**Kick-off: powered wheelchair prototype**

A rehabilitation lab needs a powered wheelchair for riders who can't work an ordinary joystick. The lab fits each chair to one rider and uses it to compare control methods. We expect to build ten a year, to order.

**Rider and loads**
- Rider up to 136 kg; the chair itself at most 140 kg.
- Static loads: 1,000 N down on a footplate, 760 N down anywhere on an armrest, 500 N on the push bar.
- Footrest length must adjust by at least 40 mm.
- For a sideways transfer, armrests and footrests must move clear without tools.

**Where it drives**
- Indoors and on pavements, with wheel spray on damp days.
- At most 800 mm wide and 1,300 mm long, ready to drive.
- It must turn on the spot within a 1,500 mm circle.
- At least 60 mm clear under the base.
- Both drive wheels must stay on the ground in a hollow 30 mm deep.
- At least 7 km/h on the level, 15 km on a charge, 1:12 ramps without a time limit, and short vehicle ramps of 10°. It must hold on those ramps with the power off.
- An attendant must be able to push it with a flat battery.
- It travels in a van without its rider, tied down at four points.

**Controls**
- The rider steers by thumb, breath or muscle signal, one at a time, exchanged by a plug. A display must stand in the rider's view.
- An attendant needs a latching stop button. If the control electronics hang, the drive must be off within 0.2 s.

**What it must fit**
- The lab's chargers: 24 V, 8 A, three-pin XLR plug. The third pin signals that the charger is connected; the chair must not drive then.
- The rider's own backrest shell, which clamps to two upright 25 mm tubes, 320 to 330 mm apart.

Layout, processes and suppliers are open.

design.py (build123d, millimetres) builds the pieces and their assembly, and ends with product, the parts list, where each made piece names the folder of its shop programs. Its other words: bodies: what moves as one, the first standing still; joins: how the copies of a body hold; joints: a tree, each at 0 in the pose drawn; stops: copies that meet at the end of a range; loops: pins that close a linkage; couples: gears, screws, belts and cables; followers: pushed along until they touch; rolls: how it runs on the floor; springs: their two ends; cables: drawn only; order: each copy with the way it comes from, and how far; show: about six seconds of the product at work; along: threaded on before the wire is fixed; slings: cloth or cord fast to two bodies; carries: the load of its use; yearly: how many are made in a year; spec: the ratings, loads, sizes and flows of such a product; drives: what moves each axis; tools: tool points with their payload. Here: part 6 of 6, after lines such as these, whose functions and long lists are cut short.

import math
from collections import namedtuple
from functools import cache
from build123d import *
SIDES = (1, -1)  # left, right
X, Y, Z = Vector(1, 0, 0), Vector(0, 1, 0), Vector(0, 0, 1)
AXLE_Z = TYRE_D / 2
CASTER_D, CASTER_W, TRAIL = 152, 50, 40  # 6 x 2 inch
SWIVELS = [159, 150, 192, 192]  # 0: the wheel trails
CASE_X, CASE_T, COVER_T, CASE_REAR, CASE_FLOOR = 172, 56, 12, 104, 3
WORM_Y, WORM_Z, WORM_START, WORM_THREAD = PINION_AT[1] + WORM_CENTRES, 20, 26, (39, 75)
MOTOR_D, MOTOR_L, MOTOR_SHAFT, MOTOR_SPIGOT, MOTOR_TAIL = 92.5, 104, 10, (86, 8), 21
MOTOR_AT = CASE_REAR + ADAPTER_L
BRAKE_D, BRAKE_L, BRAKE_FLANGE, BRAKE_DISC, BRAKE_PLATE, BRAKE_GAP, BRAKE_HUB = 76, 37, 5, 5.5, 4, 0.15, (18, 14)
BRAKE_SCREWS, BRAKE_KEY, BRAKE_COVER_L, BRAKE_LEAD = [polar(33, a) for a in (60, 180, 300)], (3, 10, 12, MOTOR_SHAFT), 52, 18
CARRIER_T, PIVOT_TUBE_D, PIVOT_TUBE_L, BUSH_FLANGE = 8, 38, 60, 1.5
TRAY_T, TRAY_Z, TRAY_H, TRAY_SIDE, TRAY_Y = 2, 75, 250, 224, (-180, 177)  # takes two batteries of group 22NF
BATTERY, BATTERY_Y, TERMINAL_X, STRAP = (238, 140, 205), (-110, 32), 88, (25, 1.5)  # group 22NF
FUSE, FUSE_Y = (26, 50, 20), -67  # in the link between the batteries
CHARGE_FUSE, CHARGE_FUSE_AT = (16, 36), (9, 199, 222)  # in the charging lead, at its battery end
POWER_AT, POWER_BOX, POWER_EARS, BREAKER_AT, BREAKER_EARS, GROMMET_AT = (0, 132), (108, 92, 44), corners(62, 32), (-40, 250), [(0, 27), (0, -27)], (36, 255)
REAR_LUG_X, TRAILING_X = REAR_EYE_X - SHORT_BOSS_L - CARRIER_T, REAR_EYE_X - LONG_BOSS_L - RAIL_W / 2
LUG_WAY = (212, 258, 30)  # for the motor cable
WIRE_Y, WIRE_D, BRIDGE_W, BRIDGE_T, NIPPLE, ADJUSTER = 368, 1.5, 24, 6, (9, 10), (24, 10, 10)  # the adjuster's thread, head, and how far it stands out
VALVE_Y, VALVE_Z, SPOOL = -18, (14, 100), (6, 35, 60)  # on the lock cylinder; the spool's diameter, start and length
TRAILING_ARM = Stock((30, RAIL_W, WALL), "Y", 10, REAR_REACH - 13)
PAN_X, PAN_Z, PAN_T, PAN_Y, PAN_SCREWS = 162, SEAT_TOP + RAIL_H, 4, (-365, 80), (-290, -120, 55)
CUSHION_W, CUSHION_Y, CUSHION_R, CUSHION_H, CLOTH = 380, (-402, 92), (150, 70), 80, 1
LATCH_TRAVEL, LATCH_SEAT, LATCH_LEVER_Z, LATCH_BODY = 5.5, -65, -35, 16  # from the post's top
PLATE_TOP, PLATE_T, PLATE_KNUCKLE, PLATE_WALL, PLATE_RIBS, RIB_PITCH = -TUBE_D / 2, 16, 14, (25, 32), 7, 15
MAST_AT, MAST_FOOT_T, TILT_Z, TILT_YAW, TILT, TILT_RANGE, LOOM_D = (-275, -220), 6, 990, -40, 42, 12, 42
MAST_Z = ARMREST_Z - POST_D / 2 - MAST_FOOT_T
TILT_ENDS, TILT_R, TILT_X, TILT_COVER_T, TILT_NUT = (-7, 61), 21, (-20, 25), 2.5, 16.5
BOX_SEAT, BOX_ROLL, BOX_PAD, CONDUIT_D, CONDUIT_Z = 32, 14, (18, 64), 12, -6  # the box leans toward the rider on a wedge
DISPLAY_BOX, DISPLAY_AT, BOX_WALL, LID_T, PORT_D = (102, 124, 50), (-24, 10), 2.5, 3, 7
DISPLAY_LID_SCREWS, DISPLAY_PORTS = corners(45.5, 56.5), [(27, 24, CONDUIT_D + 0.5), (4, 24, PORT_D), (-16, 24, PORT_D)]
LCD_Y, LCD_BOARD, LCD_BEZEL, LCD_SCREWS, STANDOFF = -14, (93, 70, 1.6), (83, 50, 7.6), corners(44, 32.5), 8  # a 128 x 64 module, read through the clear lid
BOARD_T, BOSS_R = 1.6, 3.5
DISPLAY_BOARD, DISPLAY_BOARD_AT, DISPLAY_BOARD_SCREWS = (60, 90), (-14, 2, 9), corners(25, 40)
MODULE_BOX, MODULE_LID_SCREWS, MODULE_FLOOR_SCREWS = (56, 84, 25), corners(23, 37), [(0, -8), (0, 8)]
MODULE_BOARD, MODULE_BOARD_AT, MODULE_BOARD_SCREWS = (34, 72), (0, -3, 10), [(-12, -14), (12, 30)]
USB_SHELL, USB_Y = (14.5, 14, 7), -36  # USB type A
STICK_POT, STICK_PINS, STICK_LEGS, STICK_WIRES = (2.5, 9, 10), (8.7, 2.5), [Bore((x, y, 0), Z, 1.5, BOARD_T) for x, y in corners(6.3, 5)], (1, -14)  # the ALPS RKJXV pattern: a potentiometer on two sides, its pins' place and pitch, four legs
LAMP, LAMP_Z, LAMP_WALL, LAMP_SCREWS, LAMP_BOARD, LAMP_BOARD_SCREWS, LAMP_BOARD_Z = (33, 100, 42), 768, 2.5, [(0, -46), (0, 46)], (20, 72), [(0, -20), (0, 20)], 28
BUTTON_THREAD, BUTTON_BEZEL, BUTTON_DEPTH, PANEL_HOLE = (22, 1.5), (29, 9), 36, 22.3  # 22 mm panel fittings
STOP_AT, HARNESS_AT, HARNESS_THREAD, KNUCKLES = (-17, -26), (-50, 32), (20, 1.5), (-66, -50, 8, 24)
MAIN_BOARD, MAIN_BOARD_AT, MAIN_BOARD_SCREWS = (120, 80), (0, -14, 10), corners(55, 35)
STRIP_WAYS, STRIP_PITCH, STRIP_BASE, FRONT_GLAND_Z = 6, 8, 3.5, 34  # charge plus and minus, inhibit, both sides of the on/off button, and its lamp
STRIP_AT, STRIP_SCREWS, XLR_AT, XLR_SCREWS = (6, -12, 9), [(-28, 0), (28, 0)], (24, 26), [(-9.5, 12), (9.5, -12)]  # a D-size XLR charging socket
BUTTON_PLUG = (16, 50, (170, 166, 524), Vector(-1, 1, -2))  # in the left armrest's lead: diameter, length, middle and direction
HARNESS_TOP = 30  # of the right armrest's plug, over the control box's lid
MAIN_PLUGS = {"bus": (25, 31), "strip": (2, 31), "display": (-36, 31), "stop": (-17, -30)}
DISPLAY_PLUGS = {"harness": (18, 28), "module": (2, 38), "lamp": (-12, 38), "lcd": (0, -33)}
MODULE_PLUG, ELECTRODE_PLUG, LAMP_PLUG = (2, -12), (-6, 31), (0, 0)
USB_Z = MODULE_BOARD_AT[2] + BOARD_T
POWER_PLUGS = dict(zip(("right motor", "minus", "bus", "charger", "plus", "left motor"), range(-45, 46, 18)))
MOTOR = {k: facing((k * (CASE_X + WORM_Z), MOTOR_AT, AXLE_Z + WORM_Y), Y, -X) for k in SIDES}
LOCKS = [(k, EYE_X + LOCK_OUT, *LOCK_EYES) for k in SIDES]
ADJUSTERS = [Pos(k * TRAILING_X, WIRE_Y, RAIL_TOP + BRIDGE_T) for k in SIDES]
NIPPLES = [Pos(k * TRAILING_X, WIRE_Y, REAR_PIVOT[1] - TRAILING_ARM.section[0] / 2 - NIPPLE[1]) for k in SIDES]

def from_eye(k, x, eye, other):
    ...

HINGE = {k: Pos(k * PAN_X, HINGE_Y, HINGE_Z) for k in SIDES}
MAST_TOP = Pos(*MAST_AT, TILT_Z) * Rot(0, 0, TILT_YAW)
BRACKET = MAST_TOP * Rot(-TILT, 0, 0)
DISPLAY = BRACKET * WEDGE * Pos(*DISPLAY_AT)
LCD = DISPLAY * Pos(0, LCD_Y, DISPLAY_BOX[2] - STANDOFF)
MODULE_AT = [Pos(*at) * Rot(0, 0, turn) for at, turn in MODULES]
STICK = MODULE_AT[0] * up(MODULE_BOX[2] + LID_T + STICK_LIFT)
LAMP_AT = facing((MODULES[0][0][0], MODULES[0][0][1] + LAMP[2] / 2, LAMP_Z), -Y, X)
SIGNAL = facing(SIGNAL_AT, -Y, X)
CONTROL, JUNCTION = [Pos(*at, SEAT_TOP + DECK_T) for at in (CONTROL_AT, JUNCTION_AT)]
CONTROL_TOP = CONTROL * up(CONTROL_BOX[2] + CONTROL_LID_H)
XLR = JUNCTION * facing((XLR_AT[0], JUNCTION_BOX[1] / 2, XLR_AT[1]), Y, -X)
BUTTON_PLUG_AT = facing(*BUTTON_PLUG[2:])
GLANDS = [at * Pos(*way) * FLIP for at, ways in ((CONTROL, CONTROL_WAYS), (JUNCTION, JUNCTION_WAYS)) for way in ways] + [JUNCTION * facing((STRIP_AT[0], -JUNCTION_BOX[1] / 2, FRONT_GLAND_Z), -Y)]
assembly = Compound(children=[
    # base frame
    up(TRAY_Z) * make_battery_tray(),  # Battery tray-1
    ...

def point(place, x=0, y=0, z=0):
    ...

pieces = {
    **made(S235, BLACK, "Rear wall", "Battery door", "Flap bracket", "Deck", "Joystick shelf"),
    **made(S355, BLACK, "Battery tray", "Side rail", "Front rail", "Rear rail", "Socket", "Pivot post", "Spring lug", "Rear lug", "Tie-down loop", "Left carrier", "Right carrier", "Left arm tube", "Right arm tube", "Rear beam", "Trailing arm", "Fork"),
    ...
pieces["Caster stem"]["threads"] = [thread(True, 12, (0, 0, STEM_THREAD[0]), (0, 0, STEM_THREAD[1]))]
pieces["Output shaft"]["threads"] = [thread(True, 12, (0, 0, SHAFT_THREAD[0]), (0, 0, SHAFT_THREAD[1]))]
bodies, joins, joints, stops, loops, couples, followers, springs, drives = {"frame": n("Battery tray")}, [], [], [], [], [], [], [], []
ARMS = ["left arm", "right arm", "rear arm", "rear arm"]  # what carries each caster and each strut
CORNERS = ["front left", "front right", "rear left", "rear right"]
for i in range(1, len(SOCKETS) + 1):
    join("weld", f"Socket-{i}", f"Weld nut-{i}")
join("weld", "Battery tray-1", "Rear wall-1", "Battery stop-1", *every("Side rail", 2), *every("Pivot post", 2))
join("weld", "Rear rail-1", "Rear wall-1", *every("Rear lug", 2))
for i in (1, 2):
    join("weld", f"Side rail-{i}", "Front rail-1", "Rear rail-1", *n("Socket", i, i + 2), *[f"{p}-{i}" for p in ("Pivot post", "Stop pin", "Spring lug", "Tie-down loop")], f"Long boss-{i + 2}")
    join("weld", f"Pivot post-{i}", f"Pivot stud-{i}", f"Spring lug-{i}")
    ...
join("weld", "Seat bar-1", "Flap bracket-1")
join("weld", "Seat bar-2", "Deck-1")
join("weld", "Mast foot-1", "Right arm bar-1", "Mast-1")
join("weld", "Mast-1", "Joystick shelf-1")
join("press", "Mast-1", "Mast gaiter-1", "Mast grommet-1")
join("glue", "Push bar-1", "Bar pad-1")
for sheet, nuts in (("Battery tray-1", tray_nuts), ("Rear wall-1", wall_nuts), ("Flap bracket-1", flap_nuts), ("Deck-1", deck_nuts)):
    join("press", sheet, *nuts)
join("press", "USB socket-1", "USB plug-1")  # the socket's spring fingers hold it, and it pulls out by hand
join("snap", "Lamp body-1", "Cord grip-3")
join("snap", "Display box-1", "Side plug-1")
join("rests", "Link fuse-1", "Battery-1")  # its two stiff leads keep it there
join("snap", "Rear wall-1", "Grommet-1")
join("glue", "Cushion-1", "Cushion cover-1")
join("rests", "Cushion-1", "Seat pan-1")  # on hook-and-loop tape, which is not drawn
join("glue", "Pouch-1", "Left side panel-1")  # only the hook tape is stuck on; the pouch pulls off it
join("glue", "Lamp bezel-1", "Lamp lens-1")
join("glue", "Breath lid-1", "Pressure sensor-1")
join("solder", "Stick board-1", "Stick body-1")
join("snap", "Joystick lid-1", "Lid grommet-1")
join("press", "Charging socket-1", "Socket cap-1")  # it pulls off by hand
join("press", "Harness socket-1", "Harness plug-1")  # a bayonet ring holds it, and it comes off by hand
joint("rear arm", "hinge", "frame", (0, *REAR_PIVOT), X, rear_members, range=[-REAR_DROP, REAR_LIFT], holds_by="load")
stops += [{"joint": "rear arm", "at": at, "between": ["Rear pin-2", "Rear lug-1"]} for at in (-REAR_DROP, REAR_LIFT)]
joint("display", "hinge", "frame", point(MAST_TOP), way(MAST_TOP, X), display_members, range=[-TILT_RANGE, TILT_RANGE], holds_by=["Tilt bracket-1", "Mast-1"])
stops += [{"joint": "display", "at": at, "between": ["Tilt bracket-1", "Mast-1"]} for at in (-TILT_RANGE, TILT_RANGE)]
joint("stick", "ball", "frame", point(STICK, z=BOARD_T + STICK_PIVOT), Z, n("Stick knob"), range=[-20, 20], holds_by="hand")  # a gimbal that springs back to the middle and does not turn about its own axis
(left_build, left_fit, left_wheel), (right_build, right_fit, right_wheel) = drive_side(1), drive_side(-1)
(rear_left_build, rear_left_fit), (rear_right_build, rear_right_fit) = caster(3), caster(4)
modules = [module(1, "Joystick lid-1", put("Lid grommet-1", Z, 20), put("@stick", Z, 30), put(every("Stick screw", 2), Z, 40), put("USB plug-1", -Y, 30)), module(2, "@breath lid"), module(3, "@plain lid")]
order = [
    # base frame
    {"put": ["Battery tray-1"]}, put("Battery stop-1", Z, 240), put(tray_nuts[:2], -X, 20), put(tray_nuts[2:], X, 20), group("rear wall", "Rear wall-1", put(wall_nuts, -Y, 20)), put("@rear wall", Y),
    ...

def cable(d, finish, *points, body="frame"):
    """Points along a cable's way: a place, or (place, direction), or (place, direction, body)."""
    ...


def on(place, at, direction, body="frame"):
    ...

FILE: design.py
def plug(name):
    return POWER_PLUGS[name], TRAY_Y[1] + 22, POWER_AT[1] + POWER_BOX[1] / 2 + 8


def terminal(k, i):
    """On the boot of battery i, on the face toward the other battery."""
    return k * TERMINAL_X, BATTERY_Y[i] + (-25, 25)[i], TRAY_Z + TRAY_T + BATTERY[2] + 13


def main_plug(name, direction):
    return on(CONTROL * Pos(*MAIN_BOARD_AT), (*MAIN_PLUGS[name], BOARD_T), direction)


def display_plug(name, direction=-Z):
    return on(DISPLAY * Pos(*DISPLAY_BOARD_AT), (*DISPLAY_PLUGS[name], BOARD_T), direction, "display")


def display_port(i, out=0):
    x, z, _ = DISPLAY_PORTS[i]
    return on(DISPLAY, (x, DISPLAY_BOX[1] / 2 + out, z), -Y, "display")


def strip_way(i, direction):
    return on(JUNCTION * Pos(*STRIP_AT), (STRIP_PITCH * (i - (STRIP_WAYS - 1) / 2), 0, 15), direction)


def plug_end(end):
    """Where the lead enters (-1) or leaves (1) the left armrest's plug."""
    return on(BUTTON_PLUG_AT, (0, 0, end * BUTTON_PLUG[1] / 2), Z)


def drive_cables(k):
    """The motor's and the brake's leads hang in loops, each 100 longer than the arm's full lift needs; then the lock's sheath, and the wire in it."""
    side, arm = ("left", ARMS[0]) if k > 0 else ("right", ARMS[1])
    (x, y, z), lug, motor_z, out, lock = plug(f"{side} motor"), REAR_LUG_X + CARRIER_T / 2, AXLE_Z + WORM_Y, k * X, f"front {side} lock"
    entry, valve, adjuster = (k * (CASE_X + WORM_Z - MOTOR_D / 2), MOTOR_AT + MOTOR_L - 15, motor_z), from_eye(*LOCKS[k < 0]) * Pos(0, VALVE_Y), ADJUSTERS[k < 0]
    sheath = [on(adjuster, (0, 0, sum(ADJUSTER[1:])), Z), (k * 72, 348, 388), (k * 130, 292, 384), (k * 192, 228, 340), on(valve, (0, 0, VALVE_Z[0]), Z, lock)]
    return [
        cable(9, SHEATH, ((x, y, z), Z), ((k * 52, 210, 206), Z + Y / 2), ((k * 56, 221, 238), Z), ((k * lug, LUG_WAY[0] - 3, LUG_WAY[1] - 3), out), ((k * 108, 209, 225), -Z), ((k * 108, 209, 168), -Z), ((k * 108, 245, 132), Y), ((k * 110, 281, 166), Z, arm), ((k * 114, 253, motor_z - 1), -Y, arm), (entry, out, arm)),
        cable(3.5, SHEATH, ((x, y + 8, z), Z), ((k * 50, 217, 232), Z), ((k * lug, LUG_WAY[0] + 6, LUG_WAY[1] + 4), out), ((k * 97, 219, 240), -Z), ((k * 97, 220, 165), -Z), ((k * 98, 258, 126), Y), ((k * 128, 296, 165), out + Z, arm), ((k * 172, 306, motor_z + 14), out, arm),
              on(MOTOR[k], (0, BRAKE_LEAD, MOTOR_L + BRAKE_L + 10), -Z, arm), on(MOTOR[k], (0, BRAKE_LEAD, MOTOR_L + BRAKE_L), -Z, arm)),
        cable(5, SHEATH, *sheath),
        cable(WIRE_D, "stainless steel", on(NIPPLES[k < 0], (0, 0, 0), Z, "rear arm"), on(NIPPLES[k < 0], (0, 0, NIPPLE[1] + TRAILING_ARM.section[0]), Z, "rear arm"), on(adjuster, (0, 0, ADJUSTER[2] - ADJUSTER[0]), Z), *sheath, on(valve, (0, 0, SPOOL[1]), Z, f"{lock} valve")),
    ]


SHEATH, RED, BLUE = "black rubber", "#c22a2a plastic", "#2c3fa8 plastic"
HARNESS, BRACKET_END, CUSHION_TOP = CONTROL_TOP * Pos(*HARNESS_AT), TILT_ENDS[1] + TILT_R, PAN_Z + PAN_T + CUSHION_H
MODULE_TOP, MODULE_PORT = (MODULE_PLUG[0], MODULE_PLUG[1] + MODULE_BOARD_AT[1], USB_Z), (0, MODULE_BOX[1] / 2, MODULE_BOX[2] - 7)


def through_gland(i, inward=True):
    """Both ends of a cable gland, in the order in which a cable passes them."""
    return [on(GLANDS[i], (0, 0, z), -Z if inward else Z) for z in ((16, -8) if inward else (-8, 16))]


# Supply: two 12 V batteries in series, with a 100 A fuse in their link, give 24 V; 10 mm2 leads go through the 80 A breaker and isolator to the power module.
# Motors: the module's two 90 A drivers, two cores of 4 mm2 each. Brakes: its two 24 V outputs, 0.6 A each; they close when the supply fails.
# On/off: the lit amber button on the left armrest feeds the interface board; off, nothing draws current, the enable relay is open, the power module sleeps and the brakes are on.
# Charger: XLR socket, terminal strip, a 10 A fuse, the module's charge plug, 8 A; its third pin holds the enable relay open, through a blocking diode and a resistor. Bus: 24 V 2 A and the speed, turn and enable lines to the interface board.
# Stop button: normally closed, in the coil of the enable relay on the interface board; when it opens, the drivers are off and the brakes on.
# Ahead of the stop button this line runs out and back through a bridge in the harness plug. The button plug carries the on/off button's feed, so with either plug apart the relay is open.
# The processor reads the battery's voltage behind the stop button, so it sees a stop, and waits for a neutral command before it drives again
# The relay holds only while the processor keeps retriggering a monostable, so it drops within 0.1 s of a hang. A broken lead takes a stick signal out of its range of 0.4 to 4.6 V, which stops the pulses.
# 5 V 1 A: the interface board's converter, through the harness to the display board, and from there to the LCD, the lamp (70 mA) and the one input module that is plugged in.
# Each module's socket has a TVS array on its data lines. On the interface board the 24 V lead of the on/off button has a Micro-Fit plug, and the others XH plugs of 2, 4 and 6 ways
# Stick and breath sensor: the analogue inputs of their module boards. Two electrodes and a reference: the amplifier on the muscle board. The button's lamp: 24 V 20 mA, by the terminal strip.
# Leads of several cores are drawn as one cable, without their plugs and ties
cables = [
    *[cable(7, SHEATH, (terminal(1, i), k * Y), ((TERMINAL_X, FUSE_Y - k * FUSE[1] / 2, terminal(1, i)[2]), k * Y)) for i, k in enumerate(SIDES)],
    cable(7, SHEATH, (terminal(-1, 0), Y), ((-50, -40, 297), Y), ((-36, 95, 297), Y), ((-32, 160, 253), (0, 1, -0.3)), ((-31, 176, 251), Y), ((-28, 199, 227), -Z), (plug("minus"), -Z)),
    cable(7, RED, ((-TERMINAL_X, BATTERY_Y[1] + 55, terminal(-1, 1)[2]), Y), (-66, 136, 279), ((-41, 176, 260), Y), ((-18, 199, 261), X), ((-BREAKER_AT[0] - 20, 199, 261), X)),
    cable(7, RED, ((-BREAKER_AT[0] - 11, plug("plus")[1], BREAKER_AT[1] - 21), -Z), (plug("plus"), -Z)),
    *drive_cables(1), *drive_cables(-1),
    cable(5, SHEATH, (plug("bus"), Z), (-10, 222, 240), (-15, 290, 350), *through_gland(0), ((-20, 300, 468), Z), ((-27, 285, 484), -Y), main_plug("bus", -Z)),
    cable(5, SHEATH, (plug("charger"), Z), (Vector(CHARGE_FUSE_AT) - Z * CHARGE_FUSE[1] / 2, Z)),
    cable(5, SHEATH, (Vector(CHARGE_FUSE_AT) + Z * CHARGE_FUSE[1] / 2, Z), (16, 222, 274), (55, 254, 350), *through_gland(2), ((68, 260, 466), Z), ((83, 259, 482), X), strip_way(0, -Z)),
    cable(5, SHEATH, on(XLR, (0, 0, -20), -Z), ((135, 270, 474), -Y + Z / 2), strip_way(4, -Z)),
    cable(3, SHEATH, main_plug("strip", Z), ((-48, 286, 474), Y + X / 2), *through_gland(1, inward=False), ((25, 295, 385), X), *through_gland(3), ((93, 286, 468), Z), ((108, 272, 481), X - Y), strip_way(3, -Z)),
    cable(3, SHEATH, on(SIGNAL, (0, 0, -BUTTON_DEPTH), -Z), (182, -60, 672), (186, 60, 612), (185, 125, 572), plug_end(-1)),
    cable(3, SHEATH, plug_end(1), *through_gland(4), strip_way(2, Y - Z)),
    cable(4, SHEATH, on(CONTROL_TOP, (*STOP_AT, -BUTTON_DEPTH), -Z), main_plug("stop", -Z)),
    cable(4, SHEATH, main_plug("display", Z), on(HARNESS, (0, 0, -10), Z)),
    cable(CONDUIT_D, SHEATH, on(HARNESS, (0, 0, HARNESS_TOP), Z), (-135, 280, 650), (-185, 258, 664), (-228, 200, 656), (-240, 60, 622), (-256, -125, 630), (-272, -200, 672), ((*MAST_AT, MAST_Z - 10), Z), ((*MAST_AT, MAST_Z + 20), Z)),
    cable(4, SHEATH, ((*MAST_AT, MAST_Z + 20), Z), on(MAST_TOP, (0, -7, -60), Z), on(MAST_TOP, (0, -7, -27), Z), on(MAST_TOP, (0, 6, -14), Y), on(BRACKET, (0, 34, CONDUIT_Z), Y, "display"), on(BRACKET, (0, BRACKET_END - 12, CONDUIT_Z), Y, "display")),
    cable(CONDUIT_D, SHEATH, on(BRACKET, (0, BRACKET_END - 12, CONDUIT_Z), Y, "display"), on(BRACKET, (0, BRACKET_END + 10, CONDUIT_Z - 2), Y - Z / 5, "display"), on(BRACKET, (4, BRACKET_END + 48, 24), Z, "display"), display_port(0, 14), display_port(0, -BOX_WALL)),
    cable(3, RED, display_port(0, -BOX_WALL), display_plug("harness")),
    cable(3, RED, display_plug("lcd", Z), on(LCD, (0, -LCD_BOARD[1] / 2 + 4, -LCD_BOARD[2]), Z, "display")),
    cable(4, SHEATH, on(MODULE_AT[0], (0, USB_Y - USB_SHELL[1] / 2 - 37, USB_Z + USB_SHELL[2] / 2), -Y), (-243, -408, 826), (-245, -430, 790), (-245, -412, 748), (-245, -384, 706), (-245, -340, 680), (-248, -280, 677), (-252, -222, 706), (-250, -196, 722), (-250, -186, 792), (-250, -138, 826), (-240, -101, 883), display_port(1, 30), display_port(1), display_plug("module")),
    cable(3, SHEATH, on(LAMP_AT, (*LAMP_PLUG, LAMP_BOARD_Z), -Z), on(LAMP_AT, (*LAMP_PLUG, 0), -Z), (-250, -242, 770), (-252, -180, 790), (-253, -134, 828), (-246, -96, 884), display_port(2, 30), display_port(2), display_plug("lamp")),
    cable(3, SHEATH, on(STICK, (*STICK_WIRES, 0), -Z), on(MODULE_AT[0], MODULE_TOP, -Z)),
    cable(3, SHEATH, on(MODULE_AT[1], (0, -8, MODULE_BOX[2] - 3), -Y), on(MODULE_AT[1], MODULE_TOP, -Z)),
    cable(5, "clear", on(MODULE_AT[1], (0, 0, MODULE_BOX[2] + 14), Z), (-92, -194, 645), (-98, -150, 664), (-108, -92, 658), (-122, -28, 622), (-136, -12, 585), (-138, -70, 568), (-128, -140, 576), (-124, -172, 590)),  # breath tube
    cable(6, "#9fd49a plastic", (-124, -172, 590), (-122, -186, 598), (-120, -204, 608)),  # mouthpiece
    *[cable(1.2, colour, on(MODULE_AT[2], (ELECTRODE_PLUG[0] + 2 * x, ELECTRODE_PLUG[1] + MODULE_BOARD_AT[1], USB_Z), Z), on(MODULE_AT[2], (x, MODULE_PORT[1] - 5, MODULE_PORT[2] + z), Y), on(MODULE_AT[2], (x, MODULE_PORT[1] + 3, MODULE_PORT[2] + z), Y),
            (76 + 5 * x, -108, CUSHION_TOP + 17), (94, -84 + 3 * x, CUSHION_TOP + 14), (78, -62 + 5 * x, CUSHION_TOP + 12), (40, -84, CUSHION_TOP + 12)) for x, z, colour in ((-0.7, -0.4, RED), (0.7, -0.4, BLUE), (0, 0.8, SHEATH))],
    *[cable(6, colour, (x, y, CUSHION_TOP + 17), (x + 12, y + 16, CUSHION_TOP + 17)) for x, y, colour in ((76, -112, RED), (92, -92, BLUE), (80, -78, BLUE))],  # crimped plugs of the electrode lead
    cable(5, SHEATH, (40, -84, CUSHION_TOP + 12), (-8, -98, CUSHION_TOP + 6), (-34, -140, CUSHION_TOP + 3), (-30, -190, CUSHION_TOP + 3), (5, -226, CUSHION_TOP + 3), (68, -253, CUSHION_TOP + 3), (150, -276, CUSHION_TOP + 2)),  # electrode lead
]

TRAILING = {f"{corner} swivel": -turn if turn < 180 else 360 - turn for corner, turn in zip(CORNERS, SWIVELS)}
RUN = 700
show = [
    {"move": {"display": 10, "stick.tilt": 18, **TRAILING}, "seconds": 1},
    {"light": True, "seconds": 0.3},
    {"move": {"roll": RUN, **{f"{corner} wheel": round(math.degrees(2 * RUN / CASTER_D)) for corner in CORNERS}}, "seconds": 2.2},
    {"move": {"stick.tilt": 0, "rear arm": 8}, "seconds": 0.6},
    {"move": {"rear arm": 0, "left latch": LATCH_TRAVEL, "right latch": LATCH_TRAVEL, "left footplate": 88, "right footplate": 88}, "seconds": 0.9},
    {"move": {"left hanger": 80, "right hanger": 80}, "seconds": 1},
]

product = {
    "name": "Mid-wheel-drive power wheelchair prototype",
    "yearly": 10,  # a research chair, built to order
    "pieces": pieces,
    "bodies": bodies,
    "joins": joins,
    "joints": joints,
    "stops": stops,
    "loops": loops,
    "couples": couples,
    "followers": followers,
    "springs": springs,
    "drives": drives,
    "slings": [["Left heel loop-1", "left footplate", "left hanger"], ["Right heel loop-1", "right footplate", "right hanger"]],
    "rolls": {"along": [0, -1, 0], "wheels": [["left wheel", "Drive tyre-1"], ["right wheel", "Drive tyre-2"]]},
    "cables": cables,
    "order": order,
    "show": show,
    "tools": [{"on": "Seat pan-1", "at": [0, -110, PAN_Z + PAN_T + CUSHION_H], "payload_kg": 136}],
    "carries": [{"on": ["Seat pan-1"], "newtons": 1335}],
    "spec": {
        "grams": 115000,
        "volts": 24,
        "watts": 900,
        "loads": [{"on": "Left footplate-1", "newtons": 1000, "way": list(-Z), "at": point(HINGE[1], -80, 0, PLATE_TOP)}, {"on": "Push bar-1", "newtons": 500, "way": list(-Y)}, {"on": "Left arm bar-1", "newtons": 760, "way": list(-Z)}],
    },
}
